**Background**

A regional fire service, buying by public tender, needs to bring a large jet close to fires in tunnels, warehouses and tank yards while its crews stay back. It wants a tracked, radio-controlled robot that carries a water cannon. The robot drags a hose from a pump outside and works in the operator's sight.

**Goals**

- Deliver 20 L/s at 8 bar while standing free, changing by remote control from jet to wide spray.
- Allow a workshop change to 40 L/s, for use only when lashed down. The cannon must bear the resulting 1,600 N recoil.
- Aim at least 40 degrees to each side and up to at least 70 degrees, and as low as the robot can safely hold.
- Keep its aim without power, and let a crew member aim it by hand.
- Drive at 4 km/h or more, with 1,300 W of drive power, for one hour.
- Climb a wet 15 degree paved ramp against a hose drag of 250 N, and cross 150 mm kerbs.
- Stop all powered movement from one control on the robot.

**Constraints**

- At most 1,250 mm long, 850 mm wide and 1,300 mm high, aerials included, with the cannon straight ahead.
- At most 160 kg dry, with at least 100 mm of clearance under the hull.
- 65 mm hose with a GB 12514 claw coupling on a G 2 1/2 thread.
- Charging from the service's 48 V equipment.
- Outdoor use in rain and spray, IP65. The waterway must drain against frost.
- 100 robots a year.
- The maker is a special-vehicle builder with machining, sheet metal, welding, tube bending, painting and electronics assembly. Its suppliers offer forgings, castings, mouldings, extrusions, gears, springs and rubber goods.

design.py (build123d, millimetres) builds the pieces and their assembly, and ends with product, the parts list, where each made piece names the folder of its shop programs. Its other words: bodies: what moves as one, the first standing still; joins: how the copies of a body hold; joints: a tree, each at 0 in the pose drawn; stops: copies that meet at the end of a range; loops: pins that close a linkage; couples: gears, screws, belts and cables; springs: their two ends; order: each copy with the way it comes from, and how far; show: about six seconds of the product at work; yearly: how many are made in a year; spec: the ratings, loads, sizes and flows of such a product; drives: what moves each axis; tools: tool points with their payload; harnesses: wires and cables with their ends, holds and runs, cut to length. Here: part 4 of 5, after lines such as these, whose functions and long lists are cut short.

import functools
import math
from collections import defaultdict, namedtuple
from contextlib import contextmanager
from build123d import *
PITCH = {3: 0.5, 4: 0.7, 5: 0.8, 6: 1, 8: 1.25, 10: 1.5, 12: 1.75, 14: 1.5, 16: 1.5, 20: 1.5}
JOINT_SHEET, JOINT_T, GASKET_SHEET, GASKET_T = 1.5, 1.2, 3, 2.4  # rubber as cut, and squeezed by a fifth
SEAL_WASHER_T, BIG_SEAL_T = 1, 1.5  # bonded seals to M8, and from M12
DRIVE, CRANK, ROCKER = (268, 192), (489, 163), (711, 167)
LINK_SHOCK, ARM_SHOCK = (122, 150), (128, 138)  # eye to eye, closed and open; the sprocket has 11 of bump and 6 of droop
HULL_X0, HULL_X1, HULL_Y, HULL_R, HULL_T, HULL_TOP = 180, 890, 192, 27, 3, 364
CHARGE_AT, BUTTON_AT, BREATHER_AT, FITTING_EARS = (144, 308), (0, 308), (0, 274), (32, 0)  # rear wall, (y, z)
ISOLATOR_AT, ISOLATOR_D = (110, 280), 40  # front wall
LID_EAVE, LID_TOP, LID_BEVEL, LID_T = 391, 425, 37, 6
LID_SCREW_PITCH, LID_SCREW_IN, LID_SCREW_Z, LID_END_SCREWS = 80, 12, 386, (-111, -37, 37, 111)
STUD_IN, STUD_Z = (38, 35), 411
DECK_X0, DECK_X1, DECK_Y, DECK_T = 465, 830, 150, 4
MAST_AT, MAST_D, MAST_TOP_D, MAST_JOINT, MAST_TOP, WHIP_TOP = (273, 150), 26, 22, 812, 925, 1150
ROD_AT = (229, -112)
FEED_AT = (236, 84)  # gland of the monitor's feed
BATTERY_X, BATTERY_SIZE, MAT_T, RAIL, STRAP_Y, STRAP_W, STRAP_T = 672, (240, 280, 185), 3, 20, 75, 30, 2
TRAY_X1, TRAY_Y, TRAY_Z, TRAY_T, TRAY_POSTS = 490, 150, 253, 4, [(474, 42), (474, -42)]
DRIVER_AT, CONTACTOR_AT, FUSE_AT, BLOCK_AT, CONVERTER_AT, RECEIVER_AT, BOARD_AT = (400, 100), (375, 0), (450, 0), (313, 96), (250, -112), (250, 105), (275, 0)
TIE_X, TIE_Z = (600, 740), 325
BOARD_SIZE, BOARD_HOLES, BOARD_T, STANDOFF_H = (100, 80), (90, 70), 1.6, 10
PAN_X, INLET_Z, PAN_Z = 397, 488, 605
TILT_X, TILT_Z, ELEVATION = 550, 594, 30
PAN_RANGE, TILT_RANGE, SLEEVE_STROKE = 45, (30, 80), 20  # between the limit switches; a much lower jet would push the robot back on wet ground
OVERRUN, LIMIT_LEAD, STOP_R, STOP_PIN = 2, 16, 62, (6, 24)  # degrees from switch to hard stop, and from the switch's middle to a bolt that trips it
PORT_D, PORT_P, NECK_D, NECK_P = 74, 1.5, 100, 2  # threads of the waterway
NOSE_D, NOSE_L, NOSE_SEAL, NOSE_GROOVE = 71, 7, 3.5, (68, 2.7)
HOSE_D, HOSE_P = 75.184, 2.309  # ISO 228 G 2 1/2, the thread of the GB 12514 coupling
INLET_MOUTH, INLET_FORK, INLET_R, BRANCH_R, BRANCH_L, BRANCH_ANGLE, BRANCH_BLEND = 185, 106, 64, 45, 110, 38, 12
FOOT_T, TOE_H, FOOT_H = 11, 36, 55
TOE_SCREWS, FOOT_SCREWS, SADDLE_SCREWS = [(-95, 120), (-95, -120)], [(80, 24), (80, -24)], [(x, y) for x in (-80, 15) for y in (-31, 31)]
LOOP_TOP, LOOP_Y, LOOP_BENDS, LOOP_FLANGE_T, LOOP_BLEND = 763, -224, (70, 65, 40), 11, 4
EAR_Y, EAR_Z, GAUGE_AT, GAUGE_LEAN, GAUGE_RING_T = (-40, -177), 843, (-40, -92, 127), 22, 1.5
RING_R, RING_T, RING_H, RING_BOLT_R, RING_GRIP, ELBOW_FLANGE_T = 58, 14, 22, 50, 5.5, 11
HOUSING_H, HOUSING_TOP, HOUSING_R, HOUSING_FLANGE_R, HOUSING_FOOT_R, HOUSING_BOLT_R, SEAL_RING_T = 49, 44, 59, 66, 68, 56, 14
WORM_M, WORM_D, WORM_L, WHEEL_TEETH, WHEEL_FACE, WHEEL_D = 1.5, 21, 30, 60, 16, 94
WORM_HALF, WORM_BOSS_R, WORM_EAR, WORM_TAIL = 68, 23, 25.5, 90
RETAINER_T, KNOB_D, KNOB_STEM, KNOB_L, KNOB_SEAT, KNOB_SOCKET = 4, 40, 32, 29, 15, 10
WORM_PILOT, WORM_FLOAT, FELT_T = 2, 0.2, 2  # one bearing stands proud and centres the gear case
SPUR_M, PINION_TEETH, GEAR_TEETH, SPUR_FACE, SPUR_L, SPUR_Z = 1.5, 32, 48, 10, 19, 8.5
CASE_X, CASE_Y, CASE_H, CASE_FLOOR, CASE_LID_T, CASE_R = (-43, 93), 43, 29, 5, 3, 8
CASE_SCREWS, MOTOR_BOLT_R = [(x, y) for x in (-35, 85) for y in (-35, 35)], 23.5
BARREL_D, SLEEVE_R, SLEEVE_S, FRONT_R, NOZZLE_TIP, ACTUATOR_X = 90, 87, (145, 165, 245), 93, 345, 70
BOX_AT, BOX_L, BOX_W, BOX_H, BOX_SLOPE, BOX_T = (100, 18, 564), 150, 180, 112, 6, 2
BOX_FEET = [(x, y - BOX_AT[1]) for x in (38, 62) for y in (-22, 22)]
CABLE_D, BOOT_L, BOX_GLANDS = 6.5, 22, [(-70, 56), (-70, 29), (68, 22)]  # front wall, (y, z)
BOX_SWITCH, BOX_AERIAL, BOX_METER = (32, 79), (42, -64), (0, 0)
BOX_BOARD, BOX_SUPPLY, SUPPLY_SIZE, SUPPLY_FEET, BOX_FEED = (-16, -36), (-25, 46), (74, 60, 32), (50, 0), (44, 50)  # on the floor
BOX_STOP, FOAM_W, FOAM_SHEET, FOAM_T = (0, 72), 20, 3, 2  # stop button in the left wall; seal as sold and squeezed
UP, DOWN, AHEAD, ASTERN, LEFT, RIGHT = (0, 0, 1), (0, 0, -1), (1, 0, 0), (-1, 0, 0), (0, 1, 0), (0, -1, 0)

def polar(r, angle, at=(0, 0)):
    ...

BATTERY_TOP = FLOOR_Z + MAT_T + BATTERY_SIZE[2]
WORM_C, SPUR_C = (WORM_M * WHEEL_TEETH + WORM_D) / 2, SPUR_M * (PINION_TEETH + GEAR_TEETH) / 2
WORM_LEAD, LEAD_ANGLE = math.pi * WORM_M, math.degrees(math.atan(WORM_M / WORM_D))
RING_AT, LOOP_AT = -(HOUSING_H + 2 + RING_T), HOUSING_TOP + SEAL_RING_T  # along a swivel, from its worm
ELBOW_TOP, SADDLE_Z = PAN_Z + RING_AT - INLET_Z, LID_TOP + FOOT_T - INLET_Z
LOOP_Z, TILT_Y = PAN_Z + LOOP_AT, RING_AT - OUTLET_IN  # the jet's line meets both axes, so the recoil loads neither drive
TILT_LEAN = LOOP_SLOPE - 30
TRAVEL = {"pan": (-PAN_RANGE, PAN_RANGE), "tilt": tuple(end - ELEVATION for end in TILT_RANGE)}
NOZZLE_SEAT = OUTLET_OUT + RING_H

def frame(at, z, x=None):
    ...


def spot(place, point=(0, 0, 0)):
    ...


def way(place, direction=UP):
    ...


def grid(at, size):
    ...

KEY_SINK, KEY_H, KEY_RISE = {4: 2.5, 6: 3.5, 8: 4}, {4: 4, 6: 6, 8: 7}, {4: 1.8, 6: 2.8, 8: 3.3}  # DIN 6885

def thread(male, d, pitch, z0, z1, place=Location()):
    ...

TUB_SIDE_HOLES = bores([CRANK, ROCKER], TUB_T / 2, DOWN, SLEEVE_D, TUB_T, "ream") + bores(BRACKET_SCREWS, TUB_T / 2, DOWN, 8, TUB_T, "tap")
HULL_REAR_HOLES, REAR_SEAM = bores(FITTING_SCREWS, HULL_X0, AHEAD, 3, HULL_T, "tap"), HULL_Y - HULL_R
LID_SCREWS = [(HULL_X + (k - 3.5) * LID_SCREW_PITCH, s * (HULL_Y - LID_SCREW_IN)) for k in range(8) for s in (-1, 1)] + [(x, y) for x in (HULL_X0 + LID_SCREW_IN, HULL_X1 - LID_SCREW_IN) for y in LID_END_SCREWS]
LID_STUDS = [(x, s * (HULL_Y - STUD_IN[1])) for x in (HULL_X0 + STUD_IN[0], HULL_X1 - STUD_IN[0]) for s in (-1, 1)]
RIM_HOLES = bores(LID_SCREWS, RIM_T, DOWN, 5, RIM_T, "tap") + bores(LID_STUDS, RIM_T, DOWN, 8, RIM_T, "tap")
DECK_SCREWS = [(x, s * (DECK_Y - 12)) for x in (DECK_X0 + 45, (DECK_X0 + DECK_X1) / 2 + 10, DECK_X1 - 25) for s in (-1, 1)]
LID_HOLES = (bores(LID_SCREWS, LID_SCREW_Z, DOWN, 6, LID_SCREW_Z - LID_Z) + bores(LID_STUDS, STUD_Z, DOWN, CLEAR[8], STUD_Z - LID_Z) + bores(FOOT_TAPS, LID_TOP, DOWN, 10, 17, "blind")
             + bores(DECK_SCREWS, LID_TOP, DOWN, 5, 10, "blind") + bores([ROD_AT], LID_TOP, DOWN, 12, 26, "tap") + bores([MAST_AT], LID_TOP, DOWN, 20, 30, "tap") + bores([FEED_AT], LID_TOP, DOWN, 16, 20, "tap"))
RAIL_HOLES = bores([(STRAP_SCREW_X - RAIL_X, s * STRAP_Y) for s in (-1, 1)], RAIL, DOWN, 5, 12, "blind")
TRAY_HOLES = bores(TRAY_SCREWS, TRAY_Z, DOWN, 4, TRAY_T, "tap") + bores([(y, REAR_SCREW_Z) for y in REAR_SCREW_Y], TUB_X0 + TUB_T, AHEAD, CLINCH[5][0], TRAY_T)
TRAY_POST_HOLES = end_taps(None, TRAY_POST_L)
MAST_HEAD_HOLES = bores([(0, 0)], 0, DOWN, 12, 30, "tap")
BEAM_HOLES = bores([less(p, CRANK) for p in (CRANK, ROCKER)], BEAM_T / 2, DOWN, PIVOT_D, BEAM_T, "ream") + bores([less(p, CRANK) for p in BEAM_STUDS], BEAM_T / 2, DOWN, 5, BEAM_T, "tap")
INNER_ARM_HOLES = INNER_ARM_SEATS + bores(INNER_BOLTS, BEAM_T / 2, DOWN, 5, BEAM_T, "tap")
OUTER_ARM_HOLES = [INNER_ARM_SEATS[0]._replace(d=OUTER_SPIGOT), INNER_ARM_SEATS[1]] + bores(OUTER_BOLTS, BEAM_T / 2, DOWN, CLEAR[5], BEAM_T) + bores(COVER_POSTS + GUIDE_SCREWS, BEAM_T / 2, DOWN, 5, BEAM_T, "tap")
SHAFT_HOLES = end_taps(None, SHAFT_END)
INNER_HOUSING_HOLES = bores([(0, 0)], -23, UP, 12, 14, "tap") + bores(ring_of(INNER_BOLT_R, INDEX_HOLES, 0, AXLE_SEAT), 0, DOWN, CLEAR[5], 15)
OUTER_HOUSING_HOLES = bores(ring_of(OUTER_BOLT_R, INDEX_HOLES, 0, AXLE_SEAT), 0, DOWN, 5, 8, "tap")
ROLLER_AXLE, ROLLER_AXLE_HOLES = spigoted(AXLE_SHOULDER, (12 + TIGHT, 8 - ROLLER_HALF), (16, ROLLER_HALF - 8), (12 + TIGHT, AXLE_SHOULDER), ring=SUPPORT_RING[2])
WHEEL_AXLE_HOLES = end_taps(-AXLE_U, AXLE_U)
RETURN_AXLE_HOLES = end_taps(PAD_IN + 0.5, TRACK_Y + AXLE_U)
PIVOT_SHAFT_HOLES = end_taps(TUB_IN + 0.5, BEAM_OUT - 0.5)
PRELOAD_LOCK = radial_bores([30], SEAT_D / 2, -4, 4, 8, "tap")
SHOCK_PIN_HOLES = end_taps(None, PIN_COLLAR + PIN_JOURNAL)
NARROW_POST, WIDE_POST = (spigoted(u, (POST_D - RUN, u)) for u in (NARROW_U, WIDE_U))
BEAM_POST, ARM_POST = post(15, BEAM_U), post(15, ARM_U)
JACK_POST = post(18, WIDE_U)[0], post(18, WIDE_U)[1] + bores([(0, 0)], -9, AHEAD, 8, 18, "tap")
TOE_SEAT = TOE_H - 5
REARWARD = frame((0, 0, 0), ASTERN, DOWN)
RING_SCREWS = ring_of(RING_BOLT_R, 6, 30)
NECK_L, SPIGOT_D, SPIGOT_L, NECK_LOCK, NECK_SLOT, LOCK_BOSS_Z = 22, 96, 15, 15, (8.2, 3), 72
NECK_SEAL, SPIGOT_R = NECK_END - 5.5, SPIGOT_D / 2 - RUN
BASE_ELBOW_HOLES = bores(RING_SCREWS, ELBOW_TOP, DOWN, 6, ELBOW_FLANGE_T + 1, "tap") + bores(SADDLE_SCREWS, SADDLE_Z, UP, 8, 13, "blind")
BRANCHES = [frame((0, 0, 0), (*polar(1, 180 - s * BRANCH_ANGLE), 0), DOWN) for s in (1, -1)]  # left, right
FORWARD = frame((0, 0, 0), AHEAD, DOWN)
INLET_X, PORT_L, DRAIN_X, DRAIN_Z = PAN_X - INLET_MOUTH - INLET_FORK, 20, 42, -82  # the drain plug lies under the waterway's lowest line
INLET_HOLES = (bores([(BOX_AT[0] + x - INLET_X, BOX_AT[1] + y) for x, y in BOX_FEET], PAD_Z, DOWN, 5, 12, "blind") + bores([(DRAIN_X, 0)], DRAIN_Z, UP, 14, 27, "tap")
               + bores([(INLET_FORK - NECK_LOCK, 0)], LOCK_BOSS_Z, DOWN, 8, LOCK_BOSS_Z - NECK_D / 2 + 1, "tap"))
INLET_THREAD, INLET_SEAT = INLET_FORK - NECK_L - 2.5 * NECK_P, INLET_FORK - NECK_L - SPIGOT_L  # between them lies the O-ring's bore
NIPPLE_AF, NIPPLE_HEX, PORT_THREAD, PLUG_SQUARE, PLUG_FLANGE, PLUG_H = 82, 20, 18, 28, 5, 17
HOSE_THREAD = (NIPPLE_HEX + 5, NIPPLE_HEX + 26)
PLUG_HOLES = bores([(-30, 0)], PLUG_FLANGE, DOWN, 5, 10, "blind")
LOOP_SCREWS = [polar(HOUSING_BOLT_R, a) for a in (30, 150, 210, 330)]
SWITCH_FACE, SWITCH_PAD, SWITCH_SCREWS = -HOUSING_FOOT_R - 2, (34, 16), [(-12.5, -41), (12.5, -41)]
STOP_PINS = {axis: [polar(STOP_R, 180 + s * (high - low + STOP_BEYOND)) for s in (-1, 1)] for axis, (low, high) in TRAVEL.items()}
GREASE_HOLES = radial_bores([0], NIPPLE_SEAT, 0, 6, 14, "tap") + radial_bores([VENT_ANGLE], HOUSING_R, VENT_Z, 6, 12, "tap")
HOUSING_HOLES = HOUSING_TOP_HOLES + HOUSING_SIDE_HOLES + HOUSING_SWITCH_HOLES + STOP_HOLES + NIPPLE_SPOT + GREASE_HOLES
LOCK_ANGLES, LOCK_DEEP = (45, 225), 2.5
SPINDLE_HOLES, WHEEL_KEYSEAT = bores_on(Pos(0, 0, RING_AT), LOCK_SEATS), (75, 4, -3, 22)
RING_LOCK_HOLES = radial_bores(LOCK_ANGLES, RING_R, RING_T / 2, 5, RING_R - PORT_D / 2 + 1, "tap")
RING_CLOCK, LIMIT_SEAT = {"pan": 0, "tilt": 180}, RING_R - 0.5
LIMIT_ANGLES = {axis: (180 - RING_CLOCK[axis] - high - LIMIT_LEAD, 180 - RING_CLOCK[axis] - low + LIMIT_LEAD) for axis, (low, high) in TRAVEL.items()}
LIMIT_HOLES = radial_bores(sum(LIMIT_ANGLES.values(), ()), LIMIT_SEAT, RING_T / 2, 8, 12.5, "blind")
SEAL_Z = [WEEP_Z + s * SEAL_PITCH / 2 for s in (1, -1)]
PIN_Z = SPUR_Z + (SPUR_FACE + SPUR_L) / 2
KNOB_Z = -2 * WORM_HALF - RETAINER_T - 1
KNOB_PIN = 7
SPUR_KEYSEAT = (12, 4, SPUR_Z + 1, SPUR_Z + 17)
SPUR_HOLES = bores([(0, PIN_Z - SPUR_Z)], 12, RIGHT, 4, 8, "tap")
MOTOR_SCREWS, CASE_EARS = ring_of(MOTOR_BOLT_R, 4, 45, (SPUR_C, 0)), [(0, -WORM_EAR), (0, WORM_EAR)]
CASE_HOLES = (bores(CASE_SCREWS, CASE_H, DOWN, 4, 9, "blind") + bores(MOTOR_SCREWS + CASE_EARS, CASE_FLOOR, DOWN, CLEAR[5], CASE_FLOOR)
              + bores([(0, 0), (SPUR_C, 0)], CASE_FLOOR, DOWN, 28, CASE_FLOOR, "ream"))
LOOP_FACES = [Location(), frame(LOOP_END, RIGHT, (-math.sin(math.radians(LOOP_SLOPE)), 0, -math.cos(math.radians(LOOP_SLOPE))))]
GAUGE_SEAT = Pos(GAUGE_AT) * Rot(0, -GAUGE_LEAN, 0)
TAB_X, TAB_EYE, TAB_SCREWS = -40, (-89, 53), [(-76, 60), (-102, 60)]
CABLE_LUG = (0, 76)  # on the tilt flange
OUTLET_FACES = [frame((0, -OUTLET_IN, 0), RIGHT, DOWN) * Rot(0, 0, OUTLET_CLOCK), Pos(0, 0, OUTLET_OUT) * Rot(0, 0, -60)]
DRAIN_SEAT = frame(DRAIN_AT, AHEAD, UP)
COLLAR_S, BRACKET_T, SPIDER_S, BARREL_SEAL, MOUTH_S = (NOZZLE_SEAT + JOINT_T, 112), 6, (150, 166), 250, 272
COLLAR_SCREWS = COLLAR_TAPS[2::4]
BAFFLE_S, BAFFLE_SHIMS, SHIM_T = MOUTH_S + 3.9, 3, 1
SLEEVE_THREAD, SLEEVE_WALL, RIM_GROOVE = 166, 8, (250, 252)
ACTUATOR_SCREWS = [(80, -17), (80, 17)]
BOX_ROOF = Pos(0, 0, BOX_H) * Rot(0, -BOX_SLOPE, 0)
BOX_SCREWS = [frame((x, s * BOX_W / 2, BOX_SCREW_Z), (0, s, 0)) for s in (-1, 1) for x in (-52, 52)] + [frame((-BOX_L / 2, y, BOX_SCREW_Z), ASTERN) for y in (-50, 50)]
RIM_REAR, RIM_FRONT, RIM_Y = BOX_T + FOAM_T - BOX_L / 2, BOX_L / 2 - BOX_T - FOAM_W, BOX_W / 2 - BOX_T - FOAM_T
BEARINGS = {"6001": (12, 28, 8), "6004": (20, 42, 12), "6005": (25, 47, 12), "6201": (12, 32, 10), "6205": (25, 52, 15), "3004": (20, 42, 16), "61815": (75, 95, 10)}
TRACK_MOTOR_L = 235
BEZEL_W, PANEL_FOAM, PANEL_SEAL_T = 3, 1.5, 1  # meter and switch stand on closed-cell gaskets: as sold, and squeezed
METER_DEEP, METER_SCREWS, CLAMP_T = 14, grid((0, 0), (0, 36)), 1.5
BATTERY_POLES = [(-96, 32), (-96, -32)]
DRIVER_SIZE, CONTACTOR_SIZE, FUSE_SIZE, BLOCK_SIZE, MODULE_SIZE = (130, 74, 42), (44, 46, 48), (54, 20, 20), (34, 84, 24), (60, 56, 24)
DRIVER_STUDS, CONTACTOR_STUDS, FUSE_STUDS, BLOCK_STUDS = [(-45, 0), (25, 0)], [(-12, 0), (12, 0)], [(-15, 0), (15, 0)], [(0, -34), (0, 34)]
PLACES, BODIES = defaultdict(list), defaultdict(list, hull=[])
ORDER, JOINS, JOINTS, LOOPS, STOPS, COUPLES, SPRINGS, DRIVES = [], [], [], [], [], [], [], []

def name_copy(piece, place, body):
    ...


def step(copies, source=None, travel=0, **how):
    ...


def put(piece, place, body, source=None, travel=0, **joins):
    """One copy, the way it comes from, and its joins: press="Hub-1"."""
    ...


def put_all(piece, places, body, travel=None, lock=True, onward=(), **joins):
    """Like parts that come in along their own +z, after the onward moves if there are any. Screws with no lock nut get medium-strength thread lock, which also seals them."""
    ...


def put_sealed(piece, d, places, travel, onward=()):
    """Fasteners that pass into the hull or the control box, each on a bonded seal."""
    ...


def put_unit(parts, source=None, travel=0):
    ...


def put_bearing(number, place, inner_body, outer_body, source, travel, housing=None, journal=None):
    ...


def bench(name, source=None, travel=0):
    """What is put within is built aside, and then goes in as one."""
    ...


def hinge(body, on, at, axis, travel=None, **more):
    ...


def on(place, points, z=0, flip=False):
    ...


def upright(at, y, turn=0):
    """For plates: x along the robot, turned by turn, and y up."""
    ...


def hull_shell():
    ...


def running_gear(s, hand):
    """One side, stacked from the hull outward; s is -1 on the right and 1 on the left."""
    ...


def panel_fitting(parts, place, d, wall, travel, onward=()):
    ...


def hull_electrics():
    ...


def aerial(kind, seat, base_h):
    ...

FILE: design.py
def hull_lid():
    top = Pos(0, 0, LID_TOP)
    put_all("Stud M8x65", on(Location(), LID_STUDS, STUD_Z + SEAL_WASHER_T + 8), "hull")
    put("Lid gasket", Pos(0, 0, HULL_TOP), "hull", UP, 70)
    with bench("lid", UP, 70):
        put("Lid", Location(), "hull")
        put("Deck plate", top, "hull", UP, 20)
        put_all("Button screw M5x12", on(top, DECK_SCREWS, DECK_T), "hull")
        put("Lid gland", top * Pos(*FEED_AT), "hull", UP, 30)
        aerial("Rod", top * Pos(*ROD_AT), 22)
        mast = lambda z: Pos(*MAST_AT, z)
        put("Bonded seal M20", mast(LID_TOP), "hull", UP, 30)
        last = put("Mast foot", mast(LID_TOP + BIG_SEAL_T), "hull", UP, 150)
        for piece, z in (("Mast tube", LID_TOP + BIG_SEAL_T + 8), ("Mast collar", MAST_JOINT), ("Upper mast tube", MAST_JOINT + 12), ("Mast head", MAST_TOP)):
            last = put(piece, mast(z), "hull", UP, 150, glue=last)
        aerial("Whip", mast(MAST_TOP), 18)
    put_sealed("Cap screw M5x30", 5, on(Location(), LID_SCREWS, LID_SCREW_Z), 70)
    put_sealed("Dome nut M8", 8, on(Location(), LID_STUDS, STUD_Z), 30)


BASE, FOOT, INLET, LOOP = Pos(PAN_X, 0, INLET_Z), Pos(PAN_X, 0, LID_TOP), Pos(INLET_X, 0, INLET_Z), Pos(PAN_X, 0, LOOP_Z)
PAN = Pos(PAN_X, 0, PAN_Z)
PAN_TIE = PAN * frame((-30, WORM_HALF + CASE_H / 2, -CASE_Y), DOWN, AHEAD)
TILT = upright((TILT_X, TILT_Z), TILT_Y, 270 - TILT_LEAN)
NOZZLE = Pos(TILT_X, 0, TILT_Z) * Rot(0, 90 - ELEVATION, 0)
BOX = Pos(BOX_AT)
MONITOR_BOARD = BOX * Pos(*BOX_BOARD, STANDOFF_H)
STOP_BUTTON = BOX * frame((BOX_STOP[0], BOX_W / 2, BOX_STOP[1]), LEFT, AHEAD)  # behind the monitor, out of the jet's way


def drive_place(swivel_place, hand):
    return swivel_place * frame((-WORM_C, hand * WORM_HALF, 0), (0, hand, 0), ASTERN)


def port_ring(face, body):
    """A threaded ring on an elbow's flange."""
    put("Port ring", face, body, way(face), 20)
    put_all("Cap screw M6x16", on(face, RING_SCREWS, RING_GRIP), body)


def nose_seal(face, body):
    """The O-ring on a nose that enters this face."""
    put("Flange O-ring", face * Pos(0, 0, -NOSE_SEAL), body, way(face, DOWN), 20)


def gland(name, place):
    with bench(name + " gland", way(place), 30):
        put("Swivel gland", place, "pan")
        for z in SEAL_Z:
            put("Swivel O-ring", place * Pos(0, 0, z), "pan", way(place, DOWN), 20)
        nose_seal(place * Pos(0, 0, LOOP_AT) * Rot(180, 0, 0), "pan")


def ring_screws(piece, angles, r, face, body):
    """Screws that stand radially in a port ring."""
    return [put_all(piece, [face * frame((*polar(r, angle), RING_T / 2), (*polar(1, angle), 0))], body)[0] for angle in angles]


def lock_screws(face, body):
    ring_screws("Set screw M5x20", LOCK_ANGLES, PORT_D / 2 - LOCK_DEEP + 20, face, body)


def swivel(name, place, hand, face, elbow_body, rating):
    """Housing, spindle and worm drive; the housing is fast to the loop, the spindle to the elbow."""
    along, drive = way(place), drive_place(place, hand)
    ahead, astern, worm_body, rotor = way(drive), way(drive, DOWN), name + " worm", name + " motor"
    port_ring(face, elbow_body)
    with bench(name + " swivel", along, 80):
        housing = put("Swivel housing", place, "pan")
        pins = put_all("Stop pin", on(place, STOP_PINS[name], STOP_PIN[1] / 2 - HOUSING_H, True), "pan", 30, press=housing)
        first = put_bearing("61815", place * Pos(0, 0, -43), elbow_body, "pan", along, 110, housing)
        with bench(name + " spindle", along, 130):
            hub = face * Pos(0, 0, -RING_AT)
            spindle = put("Swivel spindle", hub, elbow_body, press=first)
            put("Key 4x25", hub * Pos(37.5 - KEY_SINK[4], 0, WHEEL_KEYSEAT[2]), elbow_body, way(hub, AHEAD), 20)
            wheel = put("Worm wheel", hub, elbow_body, along, 70, press=spindle)
        put_bearing("61815", place * Pos(0, 0, 29), elbow_body, "pan", along, 40, housing, spindle)
        nose_seal(face, elbow_body)
        nipple, vent = (place * frame(h.at, h.along) * Rot(180, 0, 0) for h in GREASE_HOLES)
        put("Grease nipple", nipple, "pan", way(nipple), 20)
        put_all("Set screw M6x8", [vent], "pan")
        first = put_bearing("6201", drive * Pos(0, 0, -2 * WORM_HALF), worm_body, "pan", astern, 20, housing)
        step([worm := name_copy("Worm", drive, worm_body)], ahead, 150, lead=round(WORM_LEAD, 4), at=spot(drive))
        JOINS.append([worm, first, "press"])
        put_bearing("6201", drive * Pos(0, 0, WORM_PILOT - 10), worm_body, "pan", ahead, 110, housing, worm)
        put("Worm retainer", drive * Pos(0, 0, -2 * WORM_HALF - RETAINER_T), "pan", astern, 30)
        put_all("Button screw M5x16", on(drive, CASE_EARS, -2 * WORM_HALF - RETAINER_T, True), "pan")
        knob = put("Hand knob", drive * Pos(0, 0, KNOB_Z) * Rot(180, 0, 0), worm_body, astern, 30)
        put_all("Knob pin", [drive * frame((0, 0, KNOB_Z - KNOB_PIN), LEFT)], worm_body, 40, press=worm)
        JOINS.append([f"Knob pin-{len(PLACES['Knob pin'])}", knob, "press"])
        put("Gear case", drive, "pan", ahead, 100)
        put_all("Button screw M5x16", on(drive, CASE_EARS, CASE_FLOOR), "pan")
        motor = put_unit([(f"{name.title()} motor", drive * Pos(SPUR_C, 0), "pan"), (f"{name.title()} motor shaft", drive * Pos(SPUR_C, 0) * Rot(0, 0, 180 / PINION_TEETH), rotor)], astern, 180)
        put_all("Button screw M5x12", on(drive, MOTOR_SCREWS, CASE_FLOOR), "pan")
        gears = []
        for piece, hub, body in (("Worm shaft gear", drive, worm_body), ("Motor pinion", drive * Pos(SPUR_C, 0) * Rot(0, 0, 180 / PINION_TEETH), rotor)):
            step([name_copy("Key 4x16", hub * Pos(6 - KEY_SINK[4], 0, SPUR_KEYSEAT[2]), body)], path=[tuple(5 * v for v in way(hub, AHEAD)), tuple(90 * v for v in ahead)])
            with bench(f"{name} {piece.lower()}", ahead, 90):
                gears.append(put(piece, hub * Pos(0, 0, SPUR_Z), body))
                put_all("Set screw M4x5", [hub * frame((0, 6 + 5, PIN_Z), LEFT)], body, 40)
        put("Felt ring", drive * Pos(0, 0, (SPUR_Z + SPUR_L + CASE_H - FELT_T) / 2), worm_body, ahead, 70)
        put("Gear case lid", drive * Pos(0, 0, CASE_H), "pan", ahead, 70)
        put_all("Button screw M4x8", on(drive, CASE_SCREWS, CASE_H + CASE_LID_T), "pan")
    lock_screws(face, elbow_body)
    bolts = ring_screws("Limit bolt M8x10", LIMIT_ANGLES[name], LIMIT_SEAT, face, elbow_body)
    switch = place * frame((SWITCH_FACE, 0, SWITCH_SCREWS[0][1]), ASTERN, RIGHT)
    step([name_copy("Limit switch", switch, "pan")], path=[tuple(40 * v for v in way(switch)), tuple(120 * hand * v for v in way(switch, AHEAD))])
    put_all("Cap screw M4x40", on(switch, [(y, 0) for y, z in SWITCH_SCREWS], 32), "pan")
    ends = [TRAVEL[name][0] - OVERRUN, TRAVEL[name][1] + OVERRUN]
    hinge(name, "hull" if name == "pan" else "pan", spot(place), along, ends)  # the worm holds it
    STOPS.extend({"joint": name, "at": end, "between": pair} for end, *pair in zip(ends[::-hand], bolts, pins))
    hinge(worm_body, "pan", spot(drive), ahead)
    hinge(rotor, "pan", spot(drive, (SPUR_C, 0, 0)), ahead)
    COUPLES.append({"follows": worm_body, "drive": name, "ratio": -WHEEL_TEETH, "between": [worm, wheel]})
    COUPLES.append({"follows": rotor, "drive": worm_body, "ratio": -GEAR_TEETH / PINION_TEETH, "between": gears[::-1]})
    DRIVES.append({"joint": name, "by": motor, **rating})


def nozzle():
    ahead, astern = way(NOZZLE), way(NOZZLE, DOWN)
    at = lambda s, x=0: NOZZLE * Pos(x, 0, s)
    port_ring(NOZZLE * OUTLET_FACES[1], "tilt")
    with bench("barrel", ahead, 70):  # it is screwed in bare: the actuator would not pass the swivel
        body = put("Nozzle body", NOZZLE, "tilt")
        put("Nozzle spider", NOZZLE, "tilt", astern, 110, press=body)
        put("Baffle", NOZZLE, "tilt", ahead, 110)
        for k in range(1, BAFFLE_SHIMS + 1):
            put("Baffle shim", at(SPIDER_S[0] - k * SHIM_T), "tilt", astern, 110)
        put_all("Cap screw M8x35", on(NOZZLE, [(0, 0)], SPIDER_S[0] - BAFFLE_SHIMS * SHIM_T, True), "tilt", 130)
        put("Port gasket", at(NOZZLE_SEAT), "tilt", astern, 70)
        nose_seal(NOZZLE * OUTLET_FACES[1], "tilt")
    lock_screws(NOZZLE * OUTLET_FACES[1], "tilt")
    put("Actuator bracket", at(COLLAR_S[1]), "tilt", ahead, 250)
    put_all("Button screw M5x16", on(NOZZLE, COLLAR_SCREWS, COLLAR_S[1] + BRACKET_T), "tilt")
    actuator = put_unit([("Sleeve actuator", at(COLLAR_S[1], ACTUATOR_X), "tilt"), ("Sleeve actuator rod", at(COLLAR_S[1], ACTUATOR_X), "sleeve")], astern, 90)
    put_all("Button screw M5x16", on(NOZZLE, ACTUATOR_SCREWS, COLLAR_S[1] + BRACKET_T), "tilt")
    put("Pattern sleeve", NOZZLE, "sleeve", ahead, 220)
    put_all("Button screw M5x16", [at(SLEEVE_S[0] + SLEEVE_WALL, ACTUATOR_X)], "sleeve", 220)
    put("Sleeve O-ring", at(BARREL_SEAL), "tilt", ahead, 110)
    put("Front ring", NOZZLE, "sleeve", ahead, 130)
    JOINTS.append({"name": "sleeve", "type": "slide", "on": "tilt", "moves": "sleeve", "at": spot(at(BARREL_SEAL)), "axis": ahead, "range": [-SLEEVE_STROKE, 0]})
    DRIVES.append({"joint": "sleeve", "by": actuator, "rated": 400, "peak": 600, "speed": 5})


def monitor():
    put("Base elbow", BASE, "hull")
    put("Neck O-ring", BASE * REARWARD * Pos(0, 0, NECK_SEAL), "hull", ASTERN, 40)
    put("Inlet body", INLET, "hull", ASTERN, 50)
    put_all("Set screw M8x25", [INLET * Pos(INLET_FORK - NECK_LOCK, 0, LOCK_BOSS_Z)], "hull")
    put("Drain plug", INLET * frame((DRAIN_X, 0, DRAIN_Z), DOWN), "hull", DOWN, 20)
    left, right = (INLET * branch * Pos(0, 0, BRANCH_L) for branch in BRANCHES)
    for face, piece in ((left, "Inlet nipple"), (right, "Inlet plug")):
        put("Port gasket", face, "hull", way(face), 20)
        put(piece, face * Pos(0, 0, JOINT_T), "hull", way(face), 40)
    put("Hose coupling", left * Pos(0, 0, JOINT_T + NIPPLE_HEX + 6), "hull", way(left), 40)
    put_all("Button screw M5x8", [right * Pos(0, 0, JOINT_T) * Pos(PLUG_HOLES[0].at)], "hull")
    put("Monitor foot", FOOT, "hull", DOWN, 80)
    put_all("Button screw M8x16", on(FOOT, SADDLE_SCREWS, 5, True), "hull")


def monitor_head():
    swivel("pan", PAN, 1, BASE * Pos(0, 0, ELBOW_TOP), "hull", {"rated": 40, "peak": 46, "speed": 24})  # the peak is that of the bridge's 2.9 A limit
    put("Tie mount", PAN_TIE, "pan", DOWN, 20, glue="Gear case-1")
    gland("pan", PAN)
    tilt_face, drain = LOOP * LOOP_FACES[1], NOZZLE * DRAIN_SEAT
    with bench("head", UP, 200):
        put("Outlet elbow", NOZZLE, "tilt")
        put("Drain ring", drain, "tilt", way(drain), 30)
        put("Drain valve", drain * Pos(0, 0, GAUGE_RING_T), "tilt", way(drain), 40)  # it opens when the pump stops, and empties the head
        swivel("tilt", TILT, -1, NOZZLE * OUTLET_FACES[0], "tilt", {"rated": 60, "peak": 85, "speed": 10})  # at the bridge's 2.4 A
        nozzle()
        gland("tilt", tilt_face * Pos(0, 0, -LOOP_AT))
        step([name_copy("Loop pipe", LOOP, "pan")], path=[(0, -NOSE_L - 1, 0), (-200, 0, 0)])
        put_all("Cap screw M8x40", on(tilt_face, LOOP_SCREWS, LOOP_FLANGE_T), "pan")
        put("Gauge ring", LOOP * GAUGE_SEAT, "pan", way(GAUGE_SEAT), 40)
        put("Pressure gauge", LOOP * GAUGE_SEAT * Pos(0, 0, GAUGE_RING_T), "pan", way(GAUGE_SEAT), 80)
        put_all("Button screw M5x8", [LOOP * frame((TAB_X, *at), ASTERN) for at in TAB_SCREWS], "pan")
    put_all("Cap screw M8x40", on(LOOP, LOOP_SCREWS, LOOP_FLANGE_T), "pan")


def control_box():
    past_flange = [(-25, 0, 0), (0, 0, 130)]
    with bench("box base", UP, 40):
        base = put("Box base", BOX, "hull")
        cheeks = [put("Box cheek", BOX * upright((0, 0), s * (RIM_Y - BOX_T / 2)), "hull", (0, s, 0), 20, weld=base) for s in (-1, 1)]
        for at in grid(BOX_BOARD, BOARD_HOLES):
            put("Standoff", BOX * Pos(*at), "hull", DOWN, 20, press=base)
        for *pair, wall in zip(BOX_SCREWS[::2], BOX_SCREWS[1::2], (*cheeks, base)):
            put_all("Clinch nut M4", [BOX * place * Pos(0, 0, -BOX_T - FOAM_T) for place in pair], "hull", 10, press=wall)
        for at, piece in zip(BOX_GLANDS, ("Booted cable gland", "Cable gland", "Cable gland")):
            panel_fitting([piece], BOX * frame((BOX_L / 2, *at), AHEAD, UP), 16, BOX_T, 15, past_flange)
        panel_fitting(["Cable gland"], BOX * frame((*BOX_FEED, 0), DOWN), 16, BOX_T, 15, past_flange)
        put("Breather patch", BOX * frame((*BOX_BOARD, 0), DOWN, AHEAD), "hull", DOWN, 20, glue=base)
        put("Monitor converter", BOX * Pos(*BOX_SUPPLY, BOX_T), "hull", UP, 130)
        put_sealed("Button screw M4x8", 4, on(BOX, grid(BOX_SUPPLY, SUPPLY_FEET), 0, True), 20)
        put("Box seal", BOX, "hull", UP, 130, glue=[base, *cheeks])
    put_sealed("Button screw M5x12", 5, on(BOX, BOX_FEET, BOX_T), 22, past_flange)
    put("Monitor board", MONITOR_BOARD, "hull", UP, 130)
    put_all("Button screw M3x6", on(MONITOR_BOARD, grid((0, 0), BOARD_HOLES), BOARD_T), "hull")
    with bench("box cover", UP, 130):
        cover = put("Box cover", BOX, "hull")
        put("Box rear", BOX * frame((-BOX_L / 2, 0, 0), AHEAD, LEFT), "hull", ASTERN, 20, weld=cover)
        switch, roof = BOX * frame((BOX_SWITCH[0], -BOX_W / 2, BOX_SWITCH[1]), RIGHT, AHEAD), BOX * BOX_ROOF
        put("Switch gasket", switch, "hull", RIGHT, 30)
        switch, meter = switch * Pos(0, 0, PANEL_SEAL_T), roof * Pos(*BOX_METER, PANEL_SEAL_T)
        JOINS.append([put_unit([("Rocker switch", switch, "hull"), ("Rocker", switch * Pos(0, 0, 2), "hull")], RIGHT, 30)[0], cover, "snap"])
        put("Meter gasket", roof * Pos(*BOX_METER), "hull", way(roof), 30)
        put("Voltmeter", meter, "hull", way(roof), 30)
        put("Meter clamp", meter * Pos(0, 0, -METER_DEEP - CLAMP_T), "hull", way(roof, DOWN), 30)
        put_all("Button screw M3x6", on(meter, METER_SCREWS, -METER_DEEP - CLAMP_T, True), "hull")
        panel_fitting(["Stub aerial base", "Stub aerial"], roof * Pos(*BOX_AERIAL), 8, BOX_T, 20)
        panel_fitting(["Emergency stop button"], STOP_BUTTON, 22, BOX_T, 45)
    for pair in zip(BOX_SCREWS[::2], BOX_SCREWS[1::2]):
        put_sealed("Button screw M4x8", 4, [BOX * place for place in pair], 20)


hull_shell()
running_gear(-1, "right")
running_gear(1, "left")
hull_electrics()
hull_lid()
with bench("monitor base", UP, 60):
    monitor()
put_all("Cap screw M10x25", on(FOOT, FOOT_SCREWS, FOOT_T), "hull", 80)
put_all("Cap screw M10x45", on(FOOT, TOE_SCREWS, TOE_SEAT), "hull")
monitor_head()
control_box()


def parents_first(joints):
    placed, done = {"hull"}, []
    while len(done) < len(joints):
        done += [j for j in joints if j["on"] in placed and j["moves"] not in placed]
        placed |= {j["moves"] for j in done}
    return done


# ---------------------------------------------------------------- wiring
# 48 V, 33 A: battery > 40 A fuse > isolator > contactor > two drivers, all in 10 mm2 (Battery, Front and Driver leads).
# Fuse block, behind the isolator (Block leads): 1 A to the chassis board's pack input, 3 A to the converter, 5 A to the monitor, 15 A from the charge socket.
# 24 V, 0.7 A: converter > chassis board > power button. 5 V, 0.2 A: regulator on the chassis board > controller and receiver.
# Each track motor: phases, Hall encoder and spring brake from its own driver (Motor and Hall leads); speed, direction and enable from the chassis board.
# Monitor, 24 V, 5 A: its converter > stop button > rocker switch > monitor board, with a bridge each for pan, tilt and sleeve (Pan, Tilt and Sleeve cables).
# The stop button's other contact lies in the contactor's coil circuit (Monitor feed), so it cuts all five drives.
# The voltmeter is spliced to the monitor's 48 V feed and shows the pack. The chassis board measures it too (Pack sense), and the receiver sends it to the operator.
# Encoders and limit switches return through the cable of their axis; 3.3 V for controller, radio and the sleeve's potentiometer is made on the board.
HARNESSES = []
RING_STACK = 1.5  # a second ring terminal lies on the first


def end(copy, by, at, out, **more):
    return {"on": copy, "by": by, "at": at, "out": out, **more}


def socket(board, ref, **more):
    return {"board": f"{board} board-1", "ref": ref, **more}


def lead(name, a, b, length, *points, wires=(), cable=None, after="@tray", cover=None):
    """A single run from a to b; wires are (net, pin at a, pin at b, size, amps)."""
    HARNESSES.append({"name": name, "after": after, "ends": {"a": a, "b": b}, "runs": [{"via": ["a", length, *points, "b"], **({"cover": cover} if cover else {})}],
                      "wires": [[net, f"a.{p}", f"b.{q}", size, amps] for net, p, q, size, amps in wires], "cables": [{**cable, "from": "a", "to": "b"}] if cable else []})


def in_turn(nets, size, amps):
    return [(net, k, k, f"{size} {colour}", amps) for k, (net, colour) in enumerate(zip(nets.split(), ("red", "black", "yellow", "green", "blue", "white", "brown")), 1)]


def stud(copy, at, size, studs, k, out, second=False):
    return end(copy, "ring M5", (at[0] + studs[k][0], at[1] + studs[k][1], TRAY_Z + size[2] + RING_STACK * second), out, row=UP)


def fuse_way(k):
    return end("Fuse block-1", "screw", (BLOCK_AT[0], BLOCK_AT[1] + 13 * (k - 2.5), TRAY_Z + BLOCK_SIZE[2]), UP, row=AHEAD, pitch=12)


def hull_wiring():
    main, coax = "10 mm2 silicone", {"kind": "RG174 coax", "d": 2.8}
    driver_top, module_top = TRAY_Z + DRIVER_SIZE[2], TRAY_Z + MODULE_SIZE[2]
    pole = lambda k, out, second=False: end("Battery-1", "ring M6", (BATTERY_X + BATTERY_POLES[k][0], BATTERY_POLES[k][1], BATTERY_TOP + 6 + RING_STACK * second), out, row=UP)
    fuse = functools.partial(stud, "Fuse holder-1", FUSE_AT, FUSE_SIZE, FUSE_STUDS)
    contactor = functools.partial(stud, "Contactor-1", CONTACTOR_AT, CONTACTOR_SIZE, CONTACTOR_STUDS)
    driver = lambda s, *how: stud(f"Motor driver-{1 + (s > 0)}", (DRIVER_AT[0], s * DRIVER_AT[1]), DRIVER_SIZE, DRIVER_STUDS, *how)
    lead("Battery plus", pole(0, ASTERN), fuse(1, AHEAD), 110, wires=[("BAT+", 1, 1, main + " red", 33)])
    for s, hand, plug in ((-1, "right", "J5"), (1, "left", "J6")):
        n, side = 1 + (s > 0), hand[0].upper()
        on_driver = lambda by, x, y, row=LEFT: end(f"Motor driver-{n}", by, (DRIVER_AT[0] + x, s * (DRIVER_AT[1] + y), driver_top), UP, row=row, keyed="by marker sleeves")
        on_motor = lambda y, z: end(f"Track motor-{n}", "lead", (DRIVE[0] + TRACK_MOTOR_L - 5, s * y, z), UP, row=LEFT)
        lead(f"Battery minus {hand}", pole(1, (-1, (s - 1) / 2, 0), s > 0), driver(s, 1, (0, -s, 0)), 195 + 20 * s, *[(520, -25, 325)] * (s > 0), (470, s * 50, 318), wires=[("0V", 1, 1, main + " black", 15)])
        lead(f"Driver plus {hand}", contactor(0, (0, s, 0), s > 0), driver(s, 0, (0, -s, 0)), 82, (359, s * 50, 306), wires=[("+48V", 1, 1, main + " red", 15)])
        lead(f"Motor {hand}", on_motor(92, 228), on_driver("MR60", 50, -14), 170, (496, s * 90, 305), (474, s * 88, 338), wires=in_turn("U V W", "2.5 mm2 silicone", 18))
        lead(f"Hall {hand}", on_motor(118, 227.3), on_driver("JST XH 7", 50, 20), 155, (496, s * 119, 295), (474, s * 120, 325), wires=in_turn("HALL+ HALL- HA HB HC BRAKE+ BRAKE-", "AWG24", 0.4), cover="sleeve")
        lead(f"Command {hand}", socket("Chassis", plug, keyed="by marker sleeves"), on_driver("JST XH 5", -58, 22), 175, (298, s * 50, 322), (330, s * 105, 332),
             wires=in_turn(f"{side}_SPEED {side}_DIR {side}_ENABLE {side}_TACHO GND", "AWG26", 0.02), cover="sleeve")
    isolator = lambda y: end("Isolator-1", "ring M6", (HULL_X1 - 30, ISOLATOR_AT[0] + y, ISOLATOR_AT[1]), UP, row=ASTERN)
    HARNESSES.append({
        "name": "Front", "after": "@tray",
        "ends": {"fuse": fuse(0, (0.6, 0.8, 0)), "contactor": contactor(1, AHEAD), "in": isolator(11), "out": isolator(-11)},
        "holds": {f"t{k}": {"tie": f"Tie mount-{k}", "at": (x, HULL_Y - HULL_T - 13, TIE_Z), "along": AHEAD} for k, x in enumerate(TIE_X, 1)},
        "runs": [["fuse", 260, (490, 45, 285), (522, 110, 300), "t1"], ["contactor", 320, (450, 20, 335), (515, 70, 345), (530, 140, 335), "t1"],
                 ["t1", 141, "t2"], ["t2", 165, (825, 150, 332), "in"], ["t2", 180, (815, 125, 340), "out"]],
        "wires": [["FUSED", "fuse.1", "in.1", main + " red", 33], ["ISOLATED", "out.1", "contactor.1", main + " red", 33]]})
    bus = functools.partial(stud, "Fuse block-1", BLOCK_AT, BLOCK_SIZE, BLOCK_STUDS)
    lead("Block plus", contactor(1, LEFT, True), bus(0, (0.8, -0.6, 0)), 98, (380, 36, 295), (355, 45, 282), wires=[("ISOLATED", 1, 1, main + " red", 10)])
    lead("Block minus", driver(1, 1, LEFT, True), bus(1, (0.6, 0.8, 0)), 145, (412, 142, 297), (360, 156, 285), wires=[("0V", 1, 1, main + " black", 10)])
    lead("Pack sense", fuse_way(1), socket("Chassis", "J9"), 80, (309, 58, 300), wires=[("PACK", 1, 1, "AWG24 red", 0.01), ("0V>GND", 2, 2, "AWG24 black", 0.01)], cover="twisted")
    lead("Converter feed", fuse_way(2), end("Converter-1", "lead", (CONVERTER_AT[0] + MODULE_SIZE[0] / 2, CONVERTER_AT[1] + 14, module_top - 8), AHEAD, row=LEFT), 255, (318, 60, 316), (322, -30, 308), (318, -80, 280),
         wires=in_turn("+48V_CONTROL 0V", "0.75 mm2 silicone", 1), cover="sleeve")
    lead("Charge", fuse_way(4), end("Charge socket-1", "solder", (HULL_X0 + 24, *CHARGE_AT), AHEAD, row=LEFT, pitch=7), 135, (292, 132, 312), wires=in_turn("CHARGE 0V", "2.5 mm2 silicone", 10))
    lead("24 V", socket("Chassis", "J1"), end("Converter-1", "lead", (CONVERTER_AT[0] - 8, CONVERTER_AT[1] + 18, module_top), UP, row=AHEAD), 105, (243, -62, 308), wires=in_turn("VIN GND", "AWG22", 0.7), cover="twisted")
    lead("Power button", socket("Chassis", "J2"), end("Power button-1", "solder", (HULL_X0 + 24, *BUTTON_AT), AHEAD, row=LEFT, pitch=6), 55, wires=[("FUSED", 1, 1, "AWG22 red", 0.7), ("SWITCHED", 3, 2, "AWG22 orange", 0.7)])
    lead("Coil", socket("Chassis", "J4"), end("Contactor-1", "lead", (CONTACTOR_AT[0] - CONTACTOR_SIZE[0] / 2, -10, TRAY_Z + 43), ASTERN, row=LEFT), 50, wires=in_turn("COIL+ COIL-", "AWG22", 0.2))
    on_receiver = lambda by, x, y: end("Radio receiver-1", by, (RECEIVER_AT[0] + x, RECEIVER_AT[1] + y, module_top), UP, row=AHEAD)
    lead("Receiver", socket("Chassis", "J7"), on_receiver("JST XH 4", 0, -20), 90, (249, 58, 305), wires=in_turn("+5V GND RX TX", "AWG26", 0.1), cover="twisted")
    # Both aerial leads lie in a loop, so that the lid lifts far enough to unplug them.
    lead("Rod aerial", on_receiver("SMA", -18, 0), end("Rod aerial base-1", "lead", (*ROD_AT, LID_TOP + BIG_SEAL_T - 14), DOWN), 530, (240, 95, 350), (330, 50, 372), (335, -30, 372), (255, -95, 345), cable=coax, after="@lid")
    lead("Whip aerial", on_receiver("SMA", 16, 10), end("Whip aerial base-1", "lead", (*MAST_AT, MAST_TOP + BIG_SEAL_T - 14), DOWN), 905, (290, 95, 352), (380, 80, 378), (410, 125, 380), (340, 150, 345), (*MAST_AT, 385), (*MAST_AT, 440), (*MAST_AT, MAST_JOINT), cable=coax, after="@lid")

def monitor_wiring():
    inside, colours = "Monitor board-1", ("red", "blue", "black", "green", "brown", "white", "yellow")
    drive_nets = lambda axis, amps: [(f"{axis}_A", amps), (f"{axis}_B", amps), ("GND", 0.1), (f"{axis}_ENC", 0.01), ("+24V", 0.1), (f"{axis}_LO", 0.01), (f"{axis}_HI", 0.01)]
    unit_lead = lambda copy, place, at, out, row: end(copy, "lead", spot(place, at), way(place, out), row=way(place, row))
    strip = lambda place, at, along, **more: {"by": "strip", "at": spot(place, at), "along": way(place, along), **more}

    def axis_cable(name, plug, gland, at, nets, tail, way_out, far, holds={}):
        cores = [(net, str(k), colour, amps) for k, ((net, amps), colour) in enumerate(zip(nets, colours), 1)]
        HARNESSES.append({
            "name": name, "after": inside,
            "ends": {"board": socket("Monitor", plug, keyed="by marker sleeves", fitted_in_place=True), "strip": strip(BOX, (BOX_L / 2 - 20, *at), AHEAD), "far": far},
            "holds": {"gland": {"by": gland, "at": spot(BOX, (BOX_L / 2 + 8, *at)), "along": AHEAD}, **holds},
            "runs": [["board", tail, "strip", 28, "gland", *way_out, "far"]],
            "wires": [[net, f"board.{k}", f"strip.{k}", f"0.34 mm2 flex {colour}", amps] for net, k, colour, amps in cores],
            "cables": [{"kind": "7x0.34 grey robot cable", "d": CABLE_D, "from": "strip", "to": "far", "cores": [[net, k, k, colour, amps] for net, k, colour, amps in cores]}]})

    def branch(name, unit, cores, *via):
        """Where the last cable's jacket ends, these cores are spliced to a unit's own leads, in a glue-lined shrink boot."""
        harness = HARNESSES[-1]
        harness["ends"][name] = unit
        harness["runs"].append({"via": ["far", *via, name], "cover": "shrink"})
        for pin, core in enumerate(cores, 1):
            net, _, _, size, amps = harness["wires"][core - 1]
            harness["wires"].append([net, f"far.{core}", f"{name}.{pin}", size, amps])

    to_motor, to_switch = (1, 2, 3, 4, 5), (5, 3, 6, 7)
    axis_cable("Tilt", "J3", "Booted cable gland-1", BOX_GLANDS[0], drive_nets("TILT", 1.7), 62, [592, (250, -76, 590), (277, -90, 522), (340, -104, 463), (425, -130, 438), (500, -162, 446), (566, -186, 484), "tie", 116, (607, -205, 595)],
               strip(TILT, (-66, 36, 72), (-0.9, -0.25, -0.35), body="pan"), {"tie": {"tie": "Loop pipe-1", "at": spot(LOOP * LOOP_FACES[1], (0, CABLE_LUG[1] + 4, LOOP_FLANGE_T + CABLE_D / 2)), "along": (0.5, 0, 0.87)}})
    branch("motor", unit_lead("Tilt motor-1", TILT, (14 - WORM_C - SPUR_C, 32, 24.3), (0.5, 0, 0.87), LEFT), to_motor, 65)
    branch("limits", unit_lead("Limit switch-2", TILT, (SWITCH_FACE - 16, 17, -46), LEFT, AHEAD), to_switch, 142, spot(TILT, (-83, 44, 20)), spot(TILT, (-83, 44, -20)))
    axis_cable("Sleeve", "J4", "Cable gland-1", BOX_GLANDS[1], [("SLEEVE_A", 0.6), ("SLEEVE_B", 0.6), ("GND", 0.01), ("+3V3", 0.01), ("SLEEVE_POS", 0.01)], 42,
               [615, (240, -66, 572), (295, -78, 515), (350, -84, 464), (430, -96, 436), (530, -100, 437), (600, -92, 452), (636, -66, 500)],
               end("Sleeve actuator-1", "lead", spot(NOZZLE, (ACTUATOR_X + 25, -25, COLLAR_S[1] - 42)), (-0.45, -0.6, -0.65)))
    axis_cable("Pan", "J2", "Cable gland-2", BOX_GLANDS[2], drive_nets("PAN", 2.5), 110, [465, (250, 100, 530), (290, 92, 462), (380, 90, 445), (435, 88, 500), "tie", 25],
               strip(PAN_TIE, (-25, 0, 6.3 + CABLE_D / 2), ASTERN, body="pan"), {"tie": {"tie": f"Tie mount-{len(PLACES['Tie mount'])}", "at": spot(PAN_TIE, (0, 0, 6.3 + CABLE_D / 2)), "along": AHEAD}})
    branch("motor", unit_lead("Pan motor-1", PAN, (-WORM_C - SPUR_C, -25, -28), (0, 0.8, -0.6), AHEAD), to_motor, 150, spot(PAN, (-112, 50, -48)))
    branch("limits", unit_lead("Limit switch-1", PAN, (SWITCH_FACE - 16, 17, -46), LEFT, AHEAD), to_switch, 82)

    # The feed lies in a loop under the lid, which lifts far enough to disconnect it.
    roof = BOX * BOX_ROOF
    terminals = lambda x: end("Monitor converter-1", "screw", spot(BOX, (BOX_SUPPLY[0] + x, BOX_SUPPLY[1] - 12, BOX_T + SUPPLY_SIZE[2])), UP, row=LEFT, pitch=8, after=inside)
    contact = lambda y: end("Emergency stop button-1", "screw", spot(STOP_BUTTON, (0, y, -32)), RIGHT, row=AHEAD, pitch=8)
    feed = [("+48V_MONITOR", "fuse.1", "converter.1", "0.75 mm2 red", 2.8), ("0V", "fuse.2", "converter.2", "0.75 mm2 black", 2.8), ("+24V", "board.1", "stop.1", "0.75 mm2 orange", 0.2), ("COIL+", "board.3", "stop.2", "0.75 mm2 yellow", 0.2)]
    HARNESSES.append({
        "name": "Monitor feed", "after": "@lid",
        "ends": {"fuse": fuse_way(3), "board": socket("Chassis", "J3"), "low": strip(Location(), (350, 70, 352), AHEAD), "high": strip(BOX, (*BOX_FEED, 24), UP), "converter": terminals(28), "stop": contact(-4),
                 "meter": end("Voltmeter-1", "screw", spot(roof, (7.5, 6, PANEL_SEAL_T - METER_DEEP)), way(roof, DOWN), row=LEFT, pitch=5)},
        "holds": {"lid": {"by": "Lid gland-1", "at": (*FEED_AT, LID_TOP + 8), "along": UP}, "box": {"by": "Cable gland-3", "at": spot(BOX, (*BOX_FEED, -8)), "along": UP, "after": inside}},
        "runs": [["fuse", 110, (315, 94, 330), "low"], ["board", 125, (312, 40, 330), "low"], ["low", 440, (410, 30, 362), (370, -20, 385), (290, 10, 358), (242, 70, 365), "lid", 165, (192, 78, 494), "box", 32, "high"],
                 ["high", 85, spot(BOX, (24, 42, 62)), "converter"], ["high", 115, spot(BOX, (36, 34, 72)), spot(BOX, (10, 30, 80)), "stop"],
                 ["high", 150, spot(BOX, (52, 40, 66)), spot(BOX, (44, 10, 60)), spot(BOX, (18, 6, 70)), "meter"]],
        "wires": [[net, *ends, size, amps] for k, (net, a, b, size, amps) in enumerate(feed, 1) for ends in ((a, f"low.{k}"), (f"high.{k}", b))]
                 + [["+48V_MONITOR", "high.1", "meter.1", "0.5 mm2 red", 0.02], ["0V", "high.2", "meter.2", "0.5 mm2 black", 0.02]],
        "cables": [{"kind": "4x0.75 black PUR cable", "d": CABLE_D, "from": "low", "to": "high", "cores": [[net, str(k), str(k), size.split()[-1], amps] for k, (net, a, b, size, amps) in enumerate(feed, 1)]}]})
    rocker = lambda z: end("Rocker switch-1", "spade 4.8", spot(BOX, (BOX_SWITCH[0] - 5, 20 - BOX_W / 2, BOX_SWITCH[1] + z)), LEFT)
    HARNESSES.append({
        "name": "Monitor supply", "after": inside,
        "ends": {"converter": terminals(-28), "stop": contact(4), "board": socket("Monitor", "J1"), "in": rocker(9), "out": rocker(0)},
        "holds": {"y": {"at": (72, -12, 640), "along": AHEAD}},
        "runs": [["converter", 110, (42, 30, 635), "y"], ["board", 80, (45, 5, 625), "y"], ["y", 110, (100, 20, 634), "stop"], ["y", 85, (110, -12, 650), "in"], ["y", 80, (110, -14, 641), "out"]],
        "wires": [["SUPPLY", "converter.1", "stop.1", "AWG18 silicone red", 5], ["ARMED", "stop.2", "in.1", "AWG18 silicone brown", 5], ["VIN", "out.1", "board.1", "AWG18 silicone orange", 5],
                  ["GND", "converter.2", "board.2", "AWG18 silicone black", 5]]})
    lead("Stub aerial", socket("Monitor", "J6", exit=RIGHT), end("Stub aerial base-1", "lead", spot(roof, (BOX_AERIAL[0] - 3, BOX_AERIAL[1], -10)), way(roof, ASTERN)), 200, (45, -58, 600), (50, -45, 650), cable={"kind": "1.13 coax", "d": 1.13}, after=inside)


hull_wiring()
monitor_wiring()

# ---------------------------------------------------------------- pieces
ALLOY, SHEET, CAST, STEEL, GEAR_STEEL, STAINLESS, EPDM = "aluminium 6061-T6", "aluminium 5052-H32", "aluminium A356", "steel C45", "alloy steel 42CrMo4", "stainless steel 303", "rubber EPDM"
RED, HULL_RED, BLUE, WHITE, GREY = "#d4121c paint", "#a81c28 paint", "#1478b4 paint", "#eceeee paint", "#96968f paint"
BLACK, RED_ANODISED, BRIGHT, ZINC = "#18181a anodised aluminium", "#b01820 anodised aluminium", "aluminium", "zinc steel"
BLACK_ZINC = "#202022 zinc steel"
TRACK_MOTOR = "brushless gear motor 48 V 650 W 3000 rpm with Hall encoder, 4 N m spring brake and 15:1 bevel planetary gearbox, hollow shaft 20, pilot 52"
PAN_MOTOR = "planetary gear motor 60 mm, 24 V 60 W, 360 rpm, 1.15 N m, with encoder and suppression, IP65"
TILT_MOTOR = "planetary gear motor 60 mm, 24 V 40 W, 150 rpm, 1.75 N m, with encoder and suppression, IP65"
SLEEVE_ACTUATOR = "electric linear actuator 24 V, 400 N, 5 mm/s, stroke 20, with end switches, potentiometer and suppression, IP66"
DAMPER, REAR_DAMPER = (f"hydraulic shock damper {opened} x {opened - closed}, eyes 12, threaded body M24 x 1.5" for closed, opened in (LINK_SHOCK, ARM_SHOCK))
CHARGE_SOCKET, POWER_BUTTON = "charge socket 22 mm, 2 shrouded contacts, 30 A, IP68, with cap", "latching push switch 22 mm, 36 V 5 A, IP67, with cap"
STUB_AERIAL = "stub aerial 433 MHz on a sealed bulkhead base with pigtail"
VOLTMETER = "panel voltmeter 8 to 100 V, two screw terminals, IP65 front, M3 inserts for its clamp"
SEALING_RING = "flat sealing ring DIN 7603 14 x 18 x 1.5, aluminium, for M14"
ROD_AERIAL, WHIP_AERIAL, ROCKER_SWITCH = "quarter-wave aerial 433 MHz with M12 base and lead", "whip aerial 433 MHz with M12 base and lead", "rocker switch, cut-out 28.5 x 22, 1-pole, 24 V 16 A, IP65"


def taps(holes):
    return [thread(False, h.d, PITCH[h.d], 0, h.depth, frame(h.at, h.along)) for h in holes if h.kind in ("tap", "blind")]


def made(folder, material, finish, holes=(), *threads):
    return {"folder": folder, "material": material, "finish": finish, **({"threads": [*taps(holes), *threads]} if holes or threads else {})}


def bought(what, material, finish, grams, **more):
    return {"bought": what, "material": material, "finish": finish, "grams": grams, **more}


def sealed_bearing(number, grams):
    return bought("deep groove ball bearing {}-2RS, {} x {} x {}, stainless".format(number, *BEARINGS[number]), "stainless steel", "steel", grams)


PIECES = {
    "Tub floor": made("tub_floor", SHEET, BLUE),
    "Tub side": made("tub_side", SHEET, BLUE, TUB_SIDE_HOLES),
    "Tub rear": made("tub_rear", SHEET, BLUE),
    "Tub ledge": made("tub_ledge", SHEET, BLUE),
    "Ledge bar": made("ledge_bar", SHEET, BLUE),
    "Battery rail": made("battery_rail", ALLOY, BLUE, RAIL_HOLES),
    "Tray post": made("tray_post", ALLOY, BLUE, TRAY_POST_HOLES),
    "Hull wall": made("hull_wall", SHEET, HULL_RED),
    "Hull rear": made("hull_rear", SHEET, HULL_RED, HULL_REAR_HOLES),
    "Roller pad": made("roller_pad", SHEET, HULL_RED),
    "Hull rim": made("hull_rim", SHEET, HULL_RED, RIM_HOLES),
    "Lid gasket": made("lid_gasket", EPDM, "light grey rubber"),
    "Lid": made("lid", CAST, HULL_RED, LID_HOLES),
    "Deck plate": made("deck_plate", ALLOY, HULL_RED),
    "Battery strap": made("battery_strap", SHEET, BRIGHT),
    "Electronics tray": made("electronics_tray", SHEET, BRIGHT, TRAY_HOLES),
    "Chassis board": made("chassis_board", "FR4", "green plastic"),
    "Monitor board": made("monitor_board", "FR4", "green plastic"),
    "Mast foot": made("mast_foot", ALLOY, BLACK, [], thread(True, 20, 1.5, -16, -3.5)),
    "Mast tube": made("mast_tube", ALLOY, BLACK),
    "Mast collar": made("mast_collar", ALLOY, BLACK),
    "Upper mast tube": made("upper_mast_tube", ALLOY, BLACK),
    "Mast head": made("mast_head", ALLOY, BLACK, MAST_HEAD_HOLES),
    "Beam": made("beam", ALLOY, WHITE, BEAM_HOLES),
    "Beam strap": made("beam_strap", SHEET, WHITE),
    "Crank plate": made("crank_plate", ALLOY, WHITE),
    "Bogie plate": made("bogie_plate", ALLOY, WHITE),
    "Rocker plate": made("rocker_plate", ALLOY, WHITE),
    "Inner arm plate": made("inner_arm_plate", ALLOY, WHITE, INNER_ARM_HOLES),
    "Outer arm plate": made("outer_arm_plate", ALLOY, WHITE, OUTER_ARM_HOLES),
    "Right chain cover": made("right_chain_cover", ALLOY, WHITE),
    "Left chain cover": made("left_chain_cover", ALLOY, WHITE),
    "Chain guide": made("chain_guide", "acetal (POM)", "black plastic"),
    "Shock bracket": made("shock_bracket", ALLOY, HULL_RED),
    "Drive tube": made("drive_tube", ALLOY, BLACK),
    "Drive shaft": made("drive_shaft", STEEL, ZINC, SHAFT_HOLES),
    "Rear axle": made("rear_axle", STEEL, ZINC, SHAFT_HOLES),
    "Inner axle housing": made("inner_axle_housing", ALLOY, BLACK, INNER_HOUSING_HOLES),
    "Outer axle housing": made("outer_axle_housing", ALLOY, BLACK, OUTER_HOUSING_HOLES),
    "Track sprocket": made("track_sprocket", ALLOY, BLACK),
    "Upper wheel": made("upper_wheel", ALLOY, BLACK),
    "Lower wheel": made("lower_wheel", ALLOY, BLACK),
    "Return roller": made("return_roller", ALLOY, BLACK),
    "Road roller": made("road_roller", ALLOY, BLACK),
    "Roller axle": made("roller_axle", STEEL, ZINC, ROLLER_AXLE_HOLES),
    "Wheel axle": made("wheel_axle", STEEL, ZINC, WHEEL_AXLE_HOLES),
    "Return axle": made("return_axle", STEEL, ZINC, RETURN_AXLE_HOLES),
    "Pivot shaft": made("pivot_shaft", STEEL, ZINC, PIVOT_SHAFT_HOLES),
    "Pivot sleeve": made("pivot_sleeve", STAINLESS, "stainless steel"),
    "Wheel spacer": made("wheel_spacer", ALLOY, BLACK),
    "Return spacer": made("return_spacer", ALLOY, BLACK),
    "Bogie spacer": made("bogie_spacer", ALLOY, BRIGHT),
    "Hub cap": made("hub_cap", ALLOY, BRIGHT),
    "Preload nut": made("preload_nut", ALLOY, BRIGHT, PRELOAD_LOCK, thread(False, 24, 1.5, -8, 0)),
    "Shaft cap": made("shaft_cap", ALLOY, BLACK),
    "Rocker cap": made("rocker_cap", ALLOY, BLACK),
    "Narrow post": made("narrow_post", STAINLESS, "stainless steel", NARROW_POST[1]),
    "Wide post": made("wide_post", STAINLESS, "stainless steel", WIDE_POST[1]),
    "Beam post": made("beam_post", ALLOY, BRIGHT, BEAM_POST[1]),
    "Arm post": made("arm_post", ALLOY, BRIGHT, ARM_POST[1]),
    "Jack post": made("jack_post", STAINLESS, "stainless steel", JACK_POST[1]),
    "Shock pin": made("shock_pin", STEEL, ZINC, SHOCK_PIN_HOLES, thread(True, 12, 1.75, -16, -3)),
    "Narrow eye spacer": made("narrow_eye_spacer", ALLOY, RED_ANODISED),
    "Wide eye spacer": made("wide_eye_spacer", ALLOY, RED_ANODISED),
    "Beam eye spacer": made("beam_eye_spacer", ALLOY, RED_ANODISED),
    "Rear spring": made("rear_spring", "spring steel", "chrome"),
    "Middle spring": made("middle_spring", "spring steel", "chrome"),
    "Front spring": made("front_spring", "spring steel", "chrome"),
    "Monitor foot": made("monitor_foot", CAST, HULL_RED),
    "Base elbow": made("base_elbow", CAST, RED, BASE_ELBOW_HOLES, thread(True, NECK_D, NECK_P, INLET_MOUTH + 3, INLET_MOUTH + NECK_L, REARWARD)),
    "Inlet body": made("inlet_body", CAST, RED, INLET_HOLES, thread(False, NECK_D, NECK_P, INLET_THREAD, INLET_FORK, FORWARD), *[thread(False, PORT_D, PORT_P, BRANCH_L - PORT_L, BRANCH_L, b) for b in BRANCHES]),
    "Inlet nipple": made("inlet_nipple", ALLOY, BRIGHT, [], thread(True, PORT_D, PORT_P, -18, -3), thread(True, HOSE_D, HOSE_P, *HOSE_THREAD)),
    "Inlet plug": made("inlet_plug", ALLOY, BRIGHT, PLUG_HOLES, thread(True, PORT_D, PORT_P, -16, -3)),
    "Port gasket": made("port_gasket", EPDM, "black rubber"),
    "Swivel housing": made("swivel_housing", CAST, RED, HOUSING_HOLES),
    "Swivel spindle": made("swivel_spindle", STAINLESS, "stainless steel", [], thread(True, PORT_D, PORT_P, RING_AT, -46)),
    "Port ring": made("port_ring", ALLOY, RED, RING_LOCK_HOLES + LIMIT_HOLES, thread(False, PORT_D, PORT_P, 0, RING_H)),
    "Swivel gland": made("swivel_gland", ALLOY, RED),
    "Worm": made("worm", GEAR_STEEL, "blackened steel"),
    "Worm shaft gear": made("worm_shaft_gear", GEAR_STEEL, "blackened steel", SPUR_HOLES),
    "Motor pinion": made("motor_pinion", GEAR_STEEL, "blackened steel", SPUR_HOLES),
    "Gear case": made("gear_case", ALLOY, RED, CASE_HOLES),
    "Gear case lid": made("gear_case_lid", SHEET, RED),
